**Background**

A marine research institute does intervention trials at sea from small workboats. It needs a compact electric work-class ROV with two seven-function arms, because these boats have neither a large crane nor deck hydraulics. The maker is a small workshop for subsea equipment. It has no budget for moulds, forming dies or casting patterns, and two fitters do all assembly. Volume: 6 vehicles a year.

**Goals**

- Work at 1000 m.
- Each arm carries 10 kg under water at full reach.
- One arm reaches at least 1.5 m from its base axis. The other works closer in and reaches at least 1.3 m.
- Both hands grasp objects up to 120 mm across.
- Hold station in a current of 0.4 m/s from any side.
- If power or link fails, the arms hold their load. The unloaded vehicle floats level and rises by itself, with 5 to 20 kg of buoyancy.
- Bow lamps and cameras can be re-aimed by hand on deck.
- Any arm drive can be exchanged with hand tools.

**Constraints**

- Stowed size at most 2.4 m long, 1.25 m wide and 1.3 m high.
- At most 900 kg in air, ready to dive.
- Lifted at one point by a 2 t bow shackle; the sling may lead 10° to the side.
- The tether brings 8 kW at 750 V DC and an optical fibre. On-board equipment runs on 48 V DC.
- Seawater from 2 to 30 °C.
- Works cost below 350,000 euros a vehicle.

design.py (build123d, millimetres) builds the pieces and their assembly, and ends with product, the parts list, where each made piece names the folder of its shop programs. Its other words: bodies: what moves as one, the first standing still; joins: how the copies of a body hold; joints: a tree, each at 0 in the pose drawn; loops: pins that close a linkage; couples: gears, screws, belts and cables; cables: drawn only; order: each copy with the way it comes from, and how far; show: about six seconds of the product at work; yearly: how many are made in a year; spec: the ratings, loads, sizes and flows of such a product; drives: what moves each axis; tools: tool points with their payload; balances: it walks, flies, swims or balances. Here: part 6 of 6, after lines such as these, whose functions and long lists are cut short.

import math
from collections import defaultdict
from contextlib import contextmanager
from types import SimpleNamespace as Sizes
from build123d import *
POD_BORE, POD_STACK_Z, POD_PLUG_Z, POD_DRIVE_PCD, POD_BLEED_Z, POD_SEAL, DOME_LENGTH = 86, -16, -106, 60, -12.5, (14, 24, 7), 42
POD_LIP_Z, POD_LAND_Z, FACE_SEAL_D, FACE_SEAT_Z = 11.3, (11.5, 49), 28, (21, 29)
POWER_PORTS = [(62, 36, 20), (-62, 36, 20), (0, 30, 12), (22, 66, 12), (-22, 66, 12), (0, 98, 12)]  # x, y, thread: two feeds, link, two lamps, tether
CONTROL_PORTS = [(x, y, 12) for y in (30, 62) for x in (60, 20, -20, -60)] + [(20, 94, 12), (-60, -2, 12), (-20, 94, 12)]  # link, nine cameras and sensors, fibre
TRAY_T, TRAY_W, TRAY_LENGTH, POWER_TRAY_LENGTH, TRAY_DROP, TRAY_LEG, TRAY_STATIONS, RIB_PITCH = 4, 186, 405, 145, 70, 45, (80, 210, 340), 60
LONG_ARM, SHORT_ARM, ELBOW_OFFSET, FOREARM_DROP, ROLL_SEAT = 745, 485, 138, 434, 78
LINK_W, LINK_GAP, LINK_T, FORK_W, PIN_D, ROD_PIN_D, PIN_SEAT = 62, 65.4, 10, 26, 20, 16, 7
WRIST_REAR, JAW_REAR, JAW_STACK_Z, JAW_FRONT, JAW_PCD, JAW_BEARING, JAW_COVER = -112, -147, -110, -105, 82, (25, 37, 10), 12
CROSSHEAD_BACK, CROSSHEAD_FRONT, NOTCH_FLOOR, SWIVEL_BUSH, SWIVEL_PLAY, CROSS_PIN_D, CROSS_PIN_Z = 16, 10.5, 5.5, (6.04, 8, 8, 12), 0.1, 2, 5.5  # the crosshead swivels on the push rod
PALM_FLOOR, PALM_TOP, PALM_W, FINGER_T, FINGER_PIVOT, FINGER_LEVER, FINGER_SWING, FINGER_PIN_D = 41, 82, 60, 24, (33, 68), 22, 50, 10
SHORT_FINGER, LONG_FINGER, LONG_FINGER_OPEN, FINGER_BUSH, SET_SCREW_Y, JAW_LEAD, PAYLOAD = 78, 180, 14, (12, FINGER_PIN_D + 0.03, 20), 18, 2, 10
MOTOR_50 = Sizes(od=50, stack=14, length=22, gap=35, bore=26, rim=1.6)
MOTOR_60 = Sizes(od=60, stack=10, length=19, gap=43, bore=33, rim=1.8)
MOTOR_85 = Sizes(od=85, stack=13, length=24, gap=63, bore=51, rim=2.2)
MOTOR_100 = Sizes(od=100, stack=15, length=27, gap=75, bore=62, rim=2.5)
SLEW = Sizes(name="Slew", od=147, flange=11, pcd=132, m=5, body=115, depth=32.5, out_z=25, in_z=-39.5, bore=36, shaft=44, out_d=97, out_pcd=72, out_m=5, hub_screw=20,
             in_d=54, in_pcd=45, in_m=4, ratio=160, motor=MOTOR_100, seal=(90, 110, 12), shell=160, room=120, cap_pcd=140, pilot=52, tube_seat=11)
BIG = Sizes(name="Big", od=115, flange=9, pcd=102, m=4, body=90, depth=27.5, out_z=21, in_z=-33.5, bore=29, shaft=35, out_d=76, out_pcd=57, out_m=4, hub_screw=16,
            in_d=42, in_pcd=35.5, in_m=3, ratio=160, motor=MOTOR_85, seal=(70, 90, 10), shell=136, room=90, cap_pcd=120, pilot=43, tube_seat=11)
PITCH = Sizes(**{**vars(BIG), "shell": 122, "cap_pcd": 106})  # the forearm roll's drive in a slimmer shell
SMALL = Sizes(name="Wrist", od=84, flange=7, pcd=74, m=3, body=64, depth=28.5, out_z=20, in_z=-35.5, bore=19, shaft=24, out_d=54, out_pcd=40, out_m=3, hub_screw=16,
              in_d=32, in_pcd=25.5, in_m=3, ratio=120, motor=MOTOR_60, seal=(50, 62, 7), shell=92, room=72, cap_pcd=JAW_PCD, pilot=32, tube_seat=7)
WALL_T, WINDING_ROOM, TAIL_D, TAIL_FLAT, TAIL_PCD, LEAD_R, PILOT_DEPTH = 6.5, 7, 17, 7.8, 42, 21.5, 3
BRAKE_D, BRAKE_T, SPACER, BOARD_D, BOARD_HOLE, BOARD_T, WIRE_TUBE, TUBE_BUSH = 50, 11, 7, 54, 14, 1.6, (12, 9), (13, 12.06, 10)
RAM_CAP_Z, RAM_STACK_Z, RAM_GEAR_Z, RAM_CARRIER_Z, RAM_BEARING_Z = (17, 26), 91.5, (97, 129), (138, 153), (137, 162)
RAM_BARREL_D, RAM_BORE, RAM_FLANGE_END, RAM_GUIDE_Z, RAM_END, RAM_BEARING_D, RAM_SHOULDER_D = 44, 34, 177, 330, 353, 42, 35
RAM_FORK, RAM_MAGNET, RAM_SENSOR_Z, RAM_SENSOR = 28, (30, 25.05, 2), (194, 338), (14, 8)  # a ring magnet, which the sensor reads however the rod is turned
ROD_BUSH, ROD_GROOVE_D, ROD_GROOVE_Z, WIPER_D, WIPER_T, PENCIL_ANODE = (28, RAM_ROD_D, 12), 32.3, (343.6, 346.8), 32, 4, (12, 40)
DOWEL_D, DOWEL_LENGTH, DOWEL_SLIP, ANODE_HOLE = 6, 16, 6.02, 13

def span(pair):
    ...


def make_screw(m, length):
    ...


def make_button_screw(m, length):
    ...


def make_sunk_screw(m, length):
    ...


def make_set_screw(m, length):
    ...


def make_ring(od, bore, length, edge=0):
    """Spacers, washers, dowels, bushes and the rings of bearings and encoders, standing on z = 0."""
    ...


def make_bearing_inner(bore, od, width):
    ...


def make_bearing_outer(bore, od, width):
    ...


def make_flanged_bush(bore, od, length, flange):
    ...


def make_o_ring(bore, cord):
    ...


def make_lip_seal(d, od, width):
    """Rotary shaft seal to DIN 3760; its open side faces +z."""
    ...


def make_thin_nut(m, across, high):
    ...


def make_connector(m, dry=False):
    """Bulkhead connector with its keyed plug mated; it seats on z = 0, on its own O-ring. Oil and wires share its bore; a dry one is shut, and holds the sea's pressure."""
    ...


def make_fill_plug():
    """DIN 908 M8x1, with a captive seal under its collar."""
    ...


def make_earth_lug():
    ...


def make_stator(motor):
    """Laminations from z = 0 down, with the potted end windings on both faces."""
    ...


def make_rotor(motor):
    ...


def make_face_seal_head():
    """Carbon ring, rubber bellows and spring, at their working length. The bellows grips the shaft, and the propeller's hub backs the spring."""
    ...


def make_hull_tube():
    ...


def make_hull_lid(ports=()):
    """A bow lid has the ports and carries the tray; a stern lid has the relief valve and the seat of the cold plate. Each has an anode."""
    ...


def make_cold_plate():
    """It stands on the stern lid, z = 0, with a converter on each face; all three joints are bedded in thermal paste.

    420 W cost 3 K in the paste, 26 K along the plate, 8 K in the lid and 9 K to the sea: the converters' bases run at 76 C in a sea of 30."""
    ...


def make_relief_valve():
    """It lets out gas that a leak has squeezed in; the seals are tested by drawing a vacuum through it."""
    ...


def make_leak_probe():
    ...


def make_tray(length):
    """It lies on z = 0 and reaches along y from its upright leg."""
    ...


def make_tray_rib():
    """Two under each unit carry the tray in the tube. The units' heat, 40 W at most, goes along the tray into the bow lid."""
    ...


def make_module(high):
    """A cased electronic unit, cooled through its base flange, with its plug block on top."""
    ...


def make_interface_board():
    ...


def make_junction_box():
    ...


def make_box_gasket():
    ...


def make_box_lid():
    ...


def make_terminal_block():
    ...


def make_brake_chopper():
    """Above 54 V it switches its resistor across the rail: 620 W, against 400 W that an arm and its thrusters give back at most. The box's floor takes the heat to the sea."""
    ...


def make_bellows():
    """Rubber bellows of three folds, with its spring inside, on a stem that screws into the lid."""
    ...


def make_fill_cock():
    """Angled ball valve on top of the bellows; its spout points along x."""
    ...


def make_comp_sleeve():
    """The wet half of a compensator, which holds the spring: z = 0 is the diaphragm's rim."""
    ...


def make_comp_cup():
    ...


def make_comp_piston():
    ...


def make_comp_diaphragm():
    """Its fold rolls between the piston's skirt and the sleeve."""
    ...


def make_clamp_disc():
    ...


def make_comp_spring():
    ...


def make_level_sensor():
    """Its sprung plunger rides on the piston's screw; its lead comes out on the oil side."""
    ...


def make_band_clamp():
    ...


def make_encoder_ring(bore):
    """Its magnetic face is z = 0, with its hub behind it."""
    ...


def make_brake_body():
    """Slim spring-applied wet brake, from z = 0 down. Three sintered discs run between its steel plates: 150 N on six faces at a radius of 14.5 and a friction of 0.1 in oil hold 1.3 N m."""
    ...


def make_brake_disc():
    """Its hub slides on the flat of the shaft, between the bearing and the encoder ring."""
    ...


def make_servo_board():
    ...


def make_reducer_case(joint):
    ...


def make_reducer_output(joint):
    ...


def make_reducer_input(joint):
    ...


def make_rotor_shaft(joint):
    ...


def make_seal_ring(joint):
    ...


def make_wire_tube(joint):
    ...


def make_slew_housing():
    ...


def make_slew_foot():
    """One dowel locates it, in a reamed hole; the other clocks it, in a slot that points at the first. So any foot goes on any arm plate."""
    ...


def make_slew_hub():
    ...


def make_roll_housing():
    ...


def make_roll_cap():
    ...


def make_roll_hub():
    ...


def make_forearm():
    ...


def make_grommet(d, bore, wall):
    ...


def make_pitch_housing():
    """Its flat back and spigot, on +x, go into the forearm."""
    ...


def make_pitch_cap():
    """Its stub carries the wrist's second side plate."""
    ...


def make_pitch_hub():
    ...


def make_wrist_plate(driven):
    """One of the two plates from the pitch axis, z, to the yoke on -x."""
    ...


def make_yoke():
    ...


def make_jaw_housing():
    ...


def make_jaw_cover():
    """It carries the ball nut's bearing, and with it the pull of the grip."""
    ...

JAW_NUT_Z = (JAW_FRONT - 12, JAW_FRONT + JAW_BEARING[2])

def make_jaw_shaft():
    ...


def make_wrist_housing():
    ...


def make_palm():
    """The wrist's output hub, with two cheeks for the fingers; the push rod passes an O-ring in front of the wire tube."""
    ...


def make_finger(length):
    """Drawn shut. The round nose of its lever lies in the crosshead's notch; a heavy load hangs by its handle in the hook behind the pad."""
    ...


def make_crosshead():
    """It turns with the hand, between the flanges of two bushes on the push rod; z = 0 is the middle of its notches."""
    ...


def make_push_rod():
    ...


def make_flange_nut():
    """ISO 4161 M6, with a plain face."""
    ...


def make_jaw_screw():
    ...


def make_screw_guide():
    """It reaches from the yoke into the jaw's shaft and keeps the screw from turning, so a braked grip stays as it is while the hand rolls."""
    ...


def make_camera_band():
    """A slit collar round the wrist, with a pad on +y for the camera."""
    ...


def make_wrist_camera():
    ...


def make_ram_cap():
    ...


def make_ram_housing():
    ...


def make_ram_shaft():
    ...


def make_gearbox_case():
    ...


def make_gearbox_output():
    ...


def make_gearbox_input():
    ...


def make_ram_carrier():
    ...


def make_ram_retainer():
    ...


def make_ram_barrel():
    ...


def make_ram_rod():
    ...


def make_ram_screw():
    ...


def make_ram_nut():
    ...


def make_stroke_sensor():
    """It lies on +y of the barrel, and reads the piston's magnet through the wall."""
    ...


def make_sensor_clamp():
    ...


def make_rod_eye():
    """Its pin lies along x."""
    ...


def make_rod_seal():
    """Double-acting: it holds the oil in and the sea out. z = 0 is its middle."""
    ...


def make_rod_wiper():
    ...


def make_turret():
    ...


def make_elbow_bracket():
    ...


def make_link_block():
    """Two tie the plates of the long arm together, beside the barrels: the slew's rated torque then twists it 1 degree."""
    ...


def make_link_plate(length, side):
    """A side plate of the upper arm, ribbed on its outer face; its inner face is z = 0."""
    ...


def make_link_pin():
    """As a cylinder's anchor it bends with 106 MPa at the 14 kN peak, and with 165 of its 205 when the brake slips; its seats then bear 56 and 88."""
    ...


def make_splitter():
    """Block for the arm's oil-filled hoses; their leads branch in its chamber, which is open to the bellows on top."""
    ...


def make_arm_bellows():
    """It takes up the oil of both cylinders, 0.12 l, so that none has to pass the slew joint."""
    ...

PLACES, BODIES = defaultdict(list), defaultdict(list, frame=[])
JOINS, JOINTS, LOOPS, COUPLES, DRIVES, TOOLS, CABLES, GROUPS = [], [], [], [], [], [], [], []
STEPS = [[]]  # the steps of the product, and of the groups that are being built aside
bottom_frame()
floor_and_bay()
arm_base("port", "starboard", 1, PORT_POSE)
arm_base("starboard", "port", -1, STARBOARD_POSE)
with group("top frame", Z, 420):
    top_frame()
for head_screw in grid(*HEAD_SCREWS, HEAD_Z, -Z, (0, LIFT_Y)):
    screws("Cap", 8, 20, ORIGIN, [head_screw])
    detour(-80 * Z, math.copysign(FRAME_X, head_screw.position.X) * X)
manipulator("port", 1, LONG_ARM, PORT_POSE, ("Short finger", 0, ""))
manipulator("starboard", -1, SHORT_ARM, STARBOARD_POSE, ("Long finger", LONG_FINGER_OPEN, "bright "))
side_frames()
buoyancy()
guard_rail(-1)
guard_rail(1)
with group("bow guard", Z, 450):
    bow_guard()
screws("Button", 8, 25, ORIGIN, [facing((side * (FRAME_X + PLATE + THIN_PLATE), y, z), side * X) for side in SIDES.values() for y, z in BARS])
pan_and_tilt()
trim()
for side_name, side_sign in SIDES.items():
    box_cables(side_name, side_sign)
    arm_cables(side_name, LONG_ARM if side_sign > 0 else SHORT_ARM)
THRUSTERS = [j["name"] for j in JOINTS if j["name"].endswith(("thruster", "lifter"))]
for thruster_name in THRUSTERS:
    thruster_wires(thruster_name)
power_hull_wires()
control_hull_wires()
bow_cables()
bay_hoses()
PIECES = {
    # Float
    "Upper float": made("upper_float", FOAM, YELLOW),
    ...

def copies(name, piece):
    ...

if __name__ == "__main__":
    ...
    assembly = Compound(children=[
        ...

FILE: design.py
        *copies("Face seal seat", make_ring(FACE_SEAL_D, POD_SEAL[0] + 2, span(FACE_SEAT_Z), 0.5)),  # Face seal seat
        *copies("Face seal head", make_face_seal_head()),  # Face seal head
        *copies("Hull tube", make_hull_tube()),  # Hull tube
        *copies("Hull lid", make_hull_lid()),  # Hull lid
        *copies("Power hull lid", make_hull_lid(POWER_PORTS)),  # Power hull lid
        *copies("Control hull lid", make_hull_lid(CONTROL_PORTS)),  # Control hull lid
        *copies("Earth lug", make_earth_lug()),  # Earth lug
        *copies("Tray", make_tray(TRAY_LENGTH)),  # Tray
        *copies("Power tray", make_tray(POWER_TRAY_LENGTH)),  # Power tray
        *copies("Cold plate", make_cold_plate()),  # Cold plate
        *copies("Relief valve", make_relief_valve()),  # Relief valve
        *copies("Leak probe", make_leak_probe()),  # Leak probe
        *copies("Tray rib", make_tray_rib()),  # Tray rib
        *copies("Power switch unit", make_module(70)),  # Power switch unit
        *copies("Converter", make_module(62)),  # Converter
        *copies("Fibre multiplexer", make_module(40)),  # Fibre multiplexer
        *copies("Vehicle computer", make_module(48)),  # Vehicle computer
        *copies("Interface board", make_interface_board()),  # Interface board
        *copies("Junction box", make_junction_box()),  # Junction box
        *copies("Box gasket", make_box_gasket()),  # Box gasket
        *copies("Box lid", make_box_lid()),  # Box lid
        *copies("Terminal block", make_terminal_block()),  # Terminal block
        *copies("Brake chopper", make_brake_chopper()),  # Brake chopper
        *copies("Bellows", make_bellows()),  # Bellows
        *copies("Compensator sleeve", make_comp_sleeve()),  # Compensator sleeve
        *copies("Compensator cup", make_comp_cup()),  # Compensator cup
        *copies("Compensator piston", make_comp_piston()),  # Compensator piston
        *copies("Clamp disc", make_clamp_disc()),  # Clamp disc
        *copies("Compensator spring", make_comp_spring()),  # Compensator spring
        *copies("Compensator diaphragm", make_comp_diaphragm()),  # Compensator diaphragm
        *copies("Level sensor", make_level_sensor()),  # Level sensor
        *copies("Yellow band", make_band_clamp()),  # Yellow band
        *copies("Brass band", make_band_clamp()),  # Brass band
        *copies("Fill valve", make_connector(12, dry=True)),  # Fill valve
        *copies("Fill cock", make_fill_cock()),  # Fill cock
        *copies("Fill plug", make_fill_plug()),  # Fill plug
        *copies("Connector M12", make_connector(12)),  # Connector M12
        *copies("Connector M20", make_connector(20)),  # Connector M20
        *copies("Hull connector M12", make_connector(12, dry=True)),  # Hull connector M12
        *copies("Hull connector M20", make_connector(20, dry=True)),  # Hull connector M20
        *copies("Tether socket", make_connector(12, dry=True)),  # Tether socket
        *copies("Fibre socket", make_connector(12, dry=True)),  # Fibre socket
        *copies("Slew housing", make_slew_housing()),  # Slew housing
        *copies("Slew foot", make_slew_foot()),  # Slew foot
        *copies("Slew hub", make_slew_hub()),  # Slew hub
        *copies("Roll housing", make_roll_housing()),  # Roll housing
        *copies("Roll cap", make_roll_cap()),  # Roll cap
        *copies("Roll hub", make_roll_hub()),  # Roll hub
        *copies("Forearm", make_forearm()),  # Forearm
        *copies("Pitch housing", make_pitch_housing()),  # Pitch housing
        *copies("Pitch cap", make_pitch_cap()),  # Pitch cap
        *copies("Pitch hub", make_pitch_hub()),  # Pitch hub
        *copies("Yoke", make_yoke()),  # Yoke
        *copies("Wrist housing", make_wrist_housing()),  # Wrist housing
        *copies("Jaw housing", make_jaw_housing()),  # Jaw housing
        *copies("Palm", make_palm()),  # Palm
        *copies("Bright wrist housing", make_wrist_housing()),  # Bright wrist housing
        *copies("Bright jaw housing", make_jaw_housing()),  # Bright jaw housing
        *copies("Bright wrist seal ring", make_seal_ring(SMALL)),  # Bright wrist seal ring
        *copies("Driven wrist plate", make_wrist_plate(True)),  # Driven wrist plate
        *copies("Idle wrist plate", make_wrist_plate(False)),  # Idle wrist plate
        *copies("Slew seal ring", make_seal_ring(SLEW)),  # Slew seal ring
        *copies("Roll seal ring", make_seal_ring(BIG)),  # Roll seal ring
        *copies("Pitch seal ring", make_seal_ring(PITCH)),  # Pitch seal ring
        *copies("Wrist seal ring", make_seal_ring(SMALL)),  # Wrist seal ring
        *copies("Slew rotor shaft", make_rotor_shaft(SLEW)),  # Slew rotor shaft
        *copies("Slew wire tube", make_wire_tube(SLEW)),  # Slew wire tube
        *copies("Slew reducer case", make_reducer_case(SLEW)),  # Slew reducer case
        *copies("Slew reducer output", make_reducer_output(SLEW)),  # Slew reducer output
        *copies("Slew reducer input", make_reducer_input(SLEW)),  # Slew reducer input
        *copies("Big rotor shaft", make_rotor_shaft(BIG)),  # Big rotor shaft
        *copies("Big wire tube", make_wire_tube(BIG)),  # Big wire tube
        *copies("Big reducer case", make_reducer_case(BIG)),  # Big reducer case
        *copies("Big reducer output", make_reducer_output(BIG)),  # Big reducer output
        *copies("Big reducer input", make_reducer_input(BIG)),  # Big reducer input
        *copies("Wrist rotor shaft", make_rotor_shaft(SMALL)),  # Wrist rotor shaft
        *copies("Wrist wire tube", make_wire_tube(SMALL)),  # Wrist wire tube
        *copies("Wrist reducer case", make_reducer_case(SMALL)),  # Wrist reducer case
        *copies("Wrist reducer output", make_reducer_output(SMALL)),  # Wrist reducer output
        *copies("Wrist reducer input", make_reducer_input(SMALL)),  # Wrist reducer input
        *copies("Stator 100x15", make_stator(MOTOR_100)),  # Stator 100x15
        *copies("Rotor 100x15", make_rotor(MOTOR_100)),  # Rotor 100x15
        *copies("Stator 85x13", make_stator(MOTOR_85)),  # Stator 85x13
        *copies("Rotor 85x13", make_rotor(MOTOR_85)),  # Rotor 85x13
        *copies("Stator 60x10", make_stator(MOTOR_60)),  # Stator 60x10
        *copies("Rotor 60x10", make_rotor(MOTOR_60)),  # Rotor 60x10
        *copies("Stator 50x14", make_stator(MOTOR_50)),  # Stator 50x14
        *copies("Rotor 50x14", make_rotor(MOTOR_50)),  # Rotor 50x14
        *copies("Brake body", make_brake_body()),  # Brake body
        *copies("Brake disc", make_brake_disc()),  # Brake disc
        *copies("Cylinder brake body", make_brake_body()),  # Cylinder brake body
        *copies("Cylinder brake disc", make_brake_disc()),  # Cylinder brake disc
        *copies("Motor encoder ring", make_encoder_ring(TAIL_D)),  # Motor encoder ring
        *copies("Output encoder ring", make_encoder_ring(WIRE_TUBE[0])),  # Output encoder ring
        *copies("Wire tube bush", make_ring(*TUBE_BUSH)),  # Wire tube bush
        *copies("Servo board", make_servo_board()),  # Servo board
        *copies("Spacer M3x7", make_ring(6, 3.2, SPACER)),  # Spacer M3x7
        *copies("Jaw bearing cover", make_jaw_cover()),  # Jaw bearing cover
        *copies("Jaw shaft", make_jaw_shaft()),  # Jaw shaft
        *copies("Push rod", make_push_rod()),  # Push rod
        *copies("Crosshead", make_crosshead()),  # Crosshead
        *copies("Screw guide", make_screw_guide()),  # Screw guide
        *copies("Cross pin", make_ring(CROSS_PIN_D, 0, 8, 0.3)),  # Cross pin
        *copies("Flange nut M6", make_flange_nut()),  # Flange nut M6
        *copies("Lock nut M6", make_thin_nut(6, 10, 3.2)),  # Lock nut M6
        *copies("Short finger", make_finger(SHORT_FINGER)),  # Short finger
        *copies("Long finger", make_finger(LONG_FINGER)),  # Long finger
        *copies("Finger bush", make_ring(*FINGER_BUSH, 0.3)),  # Finger bush
        *copies("Camera band", make_camera_band()),  # Camera band
        *copies("Jaw ball nut", make_ring(18, 8.2, span(JAW_NUT_Z))),  # Jaw ball nut
        *copies("Jaw ball screw", make_jaw_screw()),  # Jaw ball screw
        *copies("Finger pin", make_ring(FINGER_PIN_D, 0, PALM_W, 1)),  # Finger pin
        *copies("Wrist camera", make_wrist_camera()),  # Wrist camera
        *copies("Turret", make_turret()),  # Turret
        *copies("Elbow bracket", make_elbow_bracket()),  # Elbow bracket
        *copies("Long left link plate", make_link_plate(LONG_ARM, -1)),  # Long left link plate
        *copies("Long right link plate", make_link_plate(LONG_ARM, 1)),  # Long right link plate
        *copies("Short left link plate", make_link_plate(SHORT_ARM, -1)),  # Short left link plate
        *copies("Short right link plate", make_link_plate(SHORT_ARM, 1)),  # Short right link plate
        *copies("Pivot pin", make_link_pin()),  # Pivot pin
        *copies("Link block", make_link_block()),  # Link block
        *copies("Dowel", make_ring(DOWEL_D, 0, DOWEL_LENGTH, 0.6)),  # Dowel
        *copies("Anchor pin", make_link_pin()),  # Anchor pin
        *copies("Rod pin", make_ring(ROD_PIN_D, 0, 60, 1.6)),  # Rod pin
        *copies("Hose splitter", make_splitter()),  # Hose splitter
        *copies("Arm bellows", make_arm_bellows()),  # Arm bellows
        *copies("Stroke sensor", make_stroke_sensor()),  # Stroke sensor
        *copies("Sensor clamp", make_sensor_clamp()),  # Sensor clamp
        *copies("Piston magnet", make_ring(*RAM_MAGNET)),  # Piston magnet
        *copies("Grommet", make_grommet(20, 6, 9)),  # Grommet
        *copies("Cylinder cap", make_ram_cap()),  # Cylinder cap
        *copies("Cylinder housing", make_ram_housing()),  # Cylinder housing
        *copies("Cylinder shaft", make_ram_shaft()),  # Cylinder shaft
        *copies("Bearing carrier", make_ram_carrier()),  # Bearing carrier
        *copies("Bearing retainer", make_ram_retainer()),  # Bearing retainer
        *copies("Cylinder barrel", make_ram_barrel()),  # Cylinder barrel
        *copies("Cylinder rod", make_ram_rod()),  # Cylinder rod
        *copies("Rod eye", make_rod_eye()),  # Rod eye
        *copies("Gearbox case", make_gearbox_case()),  # Gearbox case
        *copies("Gearbox output", make_gearbox_output()),  # Gearbox output
        *copies("Gearbox input", make_gearbox_input()),  # Gearbox input
        *copies("Ball screw", make_ram_screw()),  # Ball screw
        *copies("Ball nut", make_ram_nut()),  # Ball nut
        *copies("Thrust bearing outer ring", make_bearing_outer(12, RAM_BEARING_D, span(RAM_BEARING_Z))),  # Thrust bearing outer ring
        *copies("Thrust bearing inner ring", make_bearing_inner(12, RAM_BEARING_D, span(RAM_BEARING_Z))),  # Thrust bearing inner ring
        *copies("Lock nut M12x1", make_thin_nut(12, 18, 6)),  # Lock nut M12x1
        *copies("Rod bush", make_ring(*ROD_BUSH, 0.4)),  # Rod bush
        *copies("Rod seal", make_rod_seal()),  # Rod seal
        *copies("Rod wiper", make_rod_wiper()),  # Rod wiper
        *copies("Bearing 6002 outer ring", make_bearing_outer(15, 32, 9)),  # Bearing 6002 outer ring
        *copies("Bearing 6002 inner ring", make_bearing_inner(15, 32, 9)),  # Bearing 6002 inner ring
        *copies("Bearing 6803 outer ring", make_bearing_outer(17, 26, 5)),  # Bearing 6803 outer ring
        *copies("Bearing 6803 inner ring", make_bearing_inner(17, 26, 5)),  # Bearing 6803 inner ring
        *copies("Bearing 3805 outer ring", make_bearing_outer(*JAW_BEARING)),  # Bearing 3805 outer ring
        *copies("Bearing 3805 inner ring", make_bearing_inner(*JAW_BEARING)),  # Bearing 3805 inner ring
        *copies("Bush 20x23x16.5", make_flanged_bush(20, 23, 16.5, 30)),  # Bush 20x23x16.5
        *copies("Bush 20x23x9.5", make_flanged_bush(20, 23, 9.5, 30)),  # Bush 20x23x9.5
        *copies("Bush 6x8x8", make_flanged_bush(*SWIVEL_BUSH)),  # Bush 6x8x8
        *copies("Shaft seal 14x24x7", make_lip_seal(*POD_SEAL)),  # Shaft seal 14x24x7
        *copies("Shaft seal 50x62x7", make_lip_seal(50, 62, 7)),  # Shaft seal 50x62x7
        *copies("Shaft seal 70x90x10", make_lip_seal(70, 90, 10)),  # Shaft seal 70x90x10
        *copies("Shaft seal 90x110x12", make_lip_seal(90, 110, 12)),  # Shaft seal 90x110x12
        *copies("Button screw M6x8", make_button_screw(6, 8)),  # Button screw M6x8
        *copies("Button screw M8x16", make_button_screw(8, 16)),  # Button screw M8x16
        *copies("Button screw M8x20", make_button_screw(8, 20)),  # Button screw M8x20
        *copies("Button screw M8x25", make_button_screw(8, 25)),  # Button screw M8x25
        *copies("Cap screw M3x8", make_screw(3, 8)),  # Cap screw M3x8
        *copies("Cap screw M3x12", make_screw(3, 12)),  # Cap screw M3x12
        *copies("Cap screw M3x25", make_screw(3, 25)),  # Cap screw M3x25
        *copies("Cap screw M4x8", make_screw(4, 8)),  # Cap screw M4x8
        *copies("Cap screw M4x10", make_screw(4, 10)),  # Cap screw M4x10
        *copies("Cap screw M4x16", make_screw(4, 16)),  # Cap screw M4x16
        *copies("Cap screw M4x20", make_screw(4, 20)),  # Cap screw M4x20
        *copies("Cap screw M4x25", make_screw(4, 25)),  # Cap screw M4x25
        *copies("Cap screw M5x8", make_screw(5, 8)),  # Cap screw M5x8
        *copies("Cap screw M5x16", make_screw(5, 16)),  # Cap screw M5x16
        *copies("Cap screw M5x20", make_screw(5, 20)),  # Cap screw M5x20
        *copies("Cap screw M5x25", make_screw(5, 25)),  # Cap screw M5x25
        *copies("Cap screw M5x30", make_screw(5, 30)),  # Cap screw M5x30
        *copies("Cap screw M5x60", make_screw(5, 60)),  # Cap screw M5x60
        *copies("Cap screw M6x16", make_screw(6, 16)),  # Cap screw M6x16
        *copies("Cap screw M6x20", make_screw(6, 20)),  # Cap screw M6x20
        *copies("Cap screw M6x25", make_screw(6, 25)),  # Cap screw M6x25
        *copies("Cap screw M6x30", make_screw(6, 30)),  # Cap screw M6x30
        *copies("Cap screw M6x70", make_screw(6, 70)),  # Cap screw M6x70
        *copies("Cap screw M6x150", make_screw(6, 150)),  # Cap screw M6x150
        *copies("Cap screw M8x12", make_screw(8, 12)),  # Cap screw M8x12
        *copies("Cap screw M8x16", make_screw(8, 16)),  # Cap screw M8x16
        *copies("Cap screw M8x20", make_screw(8, 20)),  # Cap screw M8x20
        *copies("Cap screw M8x30", make_screw(8, 30)),  # Cap screw M8x30
        *copies("Cap screw M8x40", make_screw(8, 40)),  # Cap screw M8x40
        *copies("O-ring 8x2", make_o_ring(8, 2)),  # O-ring 8x2
        *copies("O-ring 53x2", make_o_ring(53, 2)),  # O-ring 53x2
        *copies("O-ring 64x2", make_o_ring(64, 2)),  # O-ring 64x2
        *copies("O-ring 69x2", make_o_ring(69, 2)),  # O-ring 69x2
        *copies("O-ring 82x2", make_o_ring(82, 2)),  # O-ring 82x2
        *copies("O-ring 83x2", make_o_ring(83, 2)),  # O-ring 83x2
        *copies("O-ring 87x2", make_o_ring(87, 2)),  # O-ring 87x2
        *copies("O-ring 113x2", make_o_ring(113, 2)),  # O-ring 113x2
        *copies("O-ring 117x2", make_o_ring(117, 2)),  # O-ring 117x2
        *copies("O-ring 145x2", make_o_ring(145, 2)),  # O-ring 145x2
        *copies("O-ring 238x4", make_o_ring(238, 4)),  # O-ring 238x4
        *copies("Sealing screw M3x4", make_screw(3, 4)),  # Sealing screw M3x4
        *copies("Sealing screw M3x16", make_screw(3, 16)),  # Sealing screw M3x16
        *copies("Sealing screw M3x30", make_screw(3, 30)),  # Sealing screw M3x30
        *copies("Sealing screw M4x6", make_screw(4, 6)),  # Sealing screw M4x6
        *copies("Sealing screw M4x16", make_screw(4, 16)),  # Sealing screw M4x16
        *copies("Sealing screw M4x25", make_screw(4, 25)),  # Sealing screw M4x25
        *copies("Sealing screw M4x30", make_screw(4, 30)),  # Sealing screw M4x30
        *copies("Sealing screw M5x20", make_screw(5, 20)),  # Sealing screw M5x20
        *copies("Sealing screw M5x30", make_screw(5, 30)),  # Sealing screw M5x30
        *copies("Set screw M3x6", make_set_screw(3, 6)),  # Set screw M3x6
        *copies("Set screw M4x8", make_set_screw(4, 8)),  # Set screw M4x8
        *copies("Sunk screw M3x20", make_sunk_screw(3, 20)),  # Sunk screw M3x20
        *copies("Sunk screw M4x25", make_sunk_screw(4, 25)),  # Sunk screw M4x25
        *copies("Sunk screw M5x16", make_sunk_screw(5, 16)),  # Sunk screw M5x16
        *copies("Sunk screw M6x25", make_sunk_screw(6, 25)),  # Sunk screw M6x25
        *copies("Sunk screw M6x30", make_sunk_screw(6, 30)),  # Sunk screw M6x30
    ])


def spin(turns):
    return {name: 360 * turns for name in THRUSTERS}


product = {
    "name": "Electric work ROV with two seven-function arms",
    "yearly": 6,
    "pieces": PIECES,
    "bodies": dict(BODIES),
    "joins": JOINS,
    "joints": JOINTS,
    "loops": LOOPS,
    "couples": COUPLES,
    "drives": DRIVES,
    "tools": TOOLS,
    # Rails. The pilot's desk, its supply and the tether stay outside: the tether's grip is shackled to the fin, and its power and fibre go down the two tether ways to sockets in the bow lids of the two hulls.
    #   750 V, 11 A: tether > fuse and insulation monitor > an orange lead each > two converters, all in the power hull.
    #     Earth: tether > lug on the bow lid > green wire > lug on the cold plate > green wire > lug on the stern lid; a strap joins each hull's bow lid to its tube. Every lug is toothed and sits on a bare land.
    #     The converters' heat goes through the cold plate and the stern lid to the sea.
    #   48 V port and 48 V starboard, 83 A each, to which the computer limits the thrust: converter > two cores of 16 mm2 > contactor > 18 mm feed > that side's junction box > a fuse each > four thrusters and one arm.
    #     A brake chopper in each box, on the drives' side of the contactor, burns what a lowered load or a slowing propeller gives back, and holds the rail under 56 V.
    #   48 V hotel, 6 A: from the port converter, ahead of its contactor, by a 3 A fuse to each lamp and by a 5 A fuse and the 10 mm link to the control hull.
    #   12 V and 3.3 V: made on each servo board and on the interface board; 5 V for the encoder chips on each servo board.
    # Thrusters: a 10 mm hose each (48 V, 21 A, RS485, oil) to the drive module in the pod, 30 A peak; three leads from there to the stator.
    # Arms: one 10 mm hose with M12 connectors (48 V, 30 A, RS485, oil) from the box to the slew joint, through the hollow shafts and the splitter to the forearm; 10 A branches to the cylinders, the pitch joint and the wrist.
    #   The computer keeps an arm's seven drives together under 30 A, and the wrist's two under 10 A.
    #   Each has a servo board: a bridge for the motor (10 A peak, which sets the peaks under "drives"; less in the cylinders, to spare their ball screws), a switch for the brake, and the chips that read the encoder rings.
    #   Bus, motor and brake each have a keyed socket on the board, so nothing is soldered in an arm.
    #   The stroke sensor on each cylinder gives the angle of shoulder or elbow at power-up, on the same 48 V and RS485.
    # Cameras (the wrist's too), pan and tilt unit, transponder and Doppler log: a cable and a connector each to the control hull (48 V, data or video); the beacons have their own cells.
    # Level sensors: 48 V and RS485 from a junction box, through the oil lines.
    # Leak probes: one in each hull, on an input of the switch unit and of the interface board; one on the floor of each junction box, where water in the oil gathers, on its terminal block.
    # Stop: the pilot's button, or a silent link, makes the interface board drop both contactors; the drives lose 48 V and the brakes fall in.
    # Oil, mineral ISO VG 10: the bellows and three compensators keep boxes, hoses, thrusters and arms 0.4 bar over the sea; a small bellows on each arm takes up what its rods displace. The hulls are dry.
    # A cable or hose is drawn as one line with all its cores, there and back, and without its ties
    "cables": CABLES,
    "order": GROUPS + STEPS[0],
    "balances": True,
    "show": [
        {"move": {"port shoulder": 50, "port elbow": 75, "starboard shoulder": 35, "starboard elbow": 60, "camera tilt": 25, **spin(2)}, "seconds": 2},
        {"move": {"port slew": -20, "port elbow": 100, "port forearm roll": 60, "port wrist pitch": 35, "port jaw": 16, "starboard slew": 15, "starboard wrist pitch": -70, "starboard forearm roll": -90,
                  "camera pan": 30, **spin(4)}, "seconds": 1.5},
        {"move": {"port jaw": 4, "port wrist roll": 180, "starboard jaw": -4.5, "starboard wrist roll": 90, "camera pan": -20, **spin(5)}, "seconds": 1.2},
        {"move": {**{d["joint"]: 0 for d in DRIVES}, **spin(7)}, "seconds": 2},
    ],
    # It displaces 791 kg of sea: it rises by itself with 13 kg, and floats level with its arms stowed, its buoyancy 250 over its centre of mass. On the sling it hangs 3 degrees bow down.
    # The volts are the vehicle's rail; the tether brings the watts at 750 V.
    # The mass is the sum with oil, cables and trim weights.
    "spec": {"grams": 778000, "volts": 48, "watts": 8000},
}
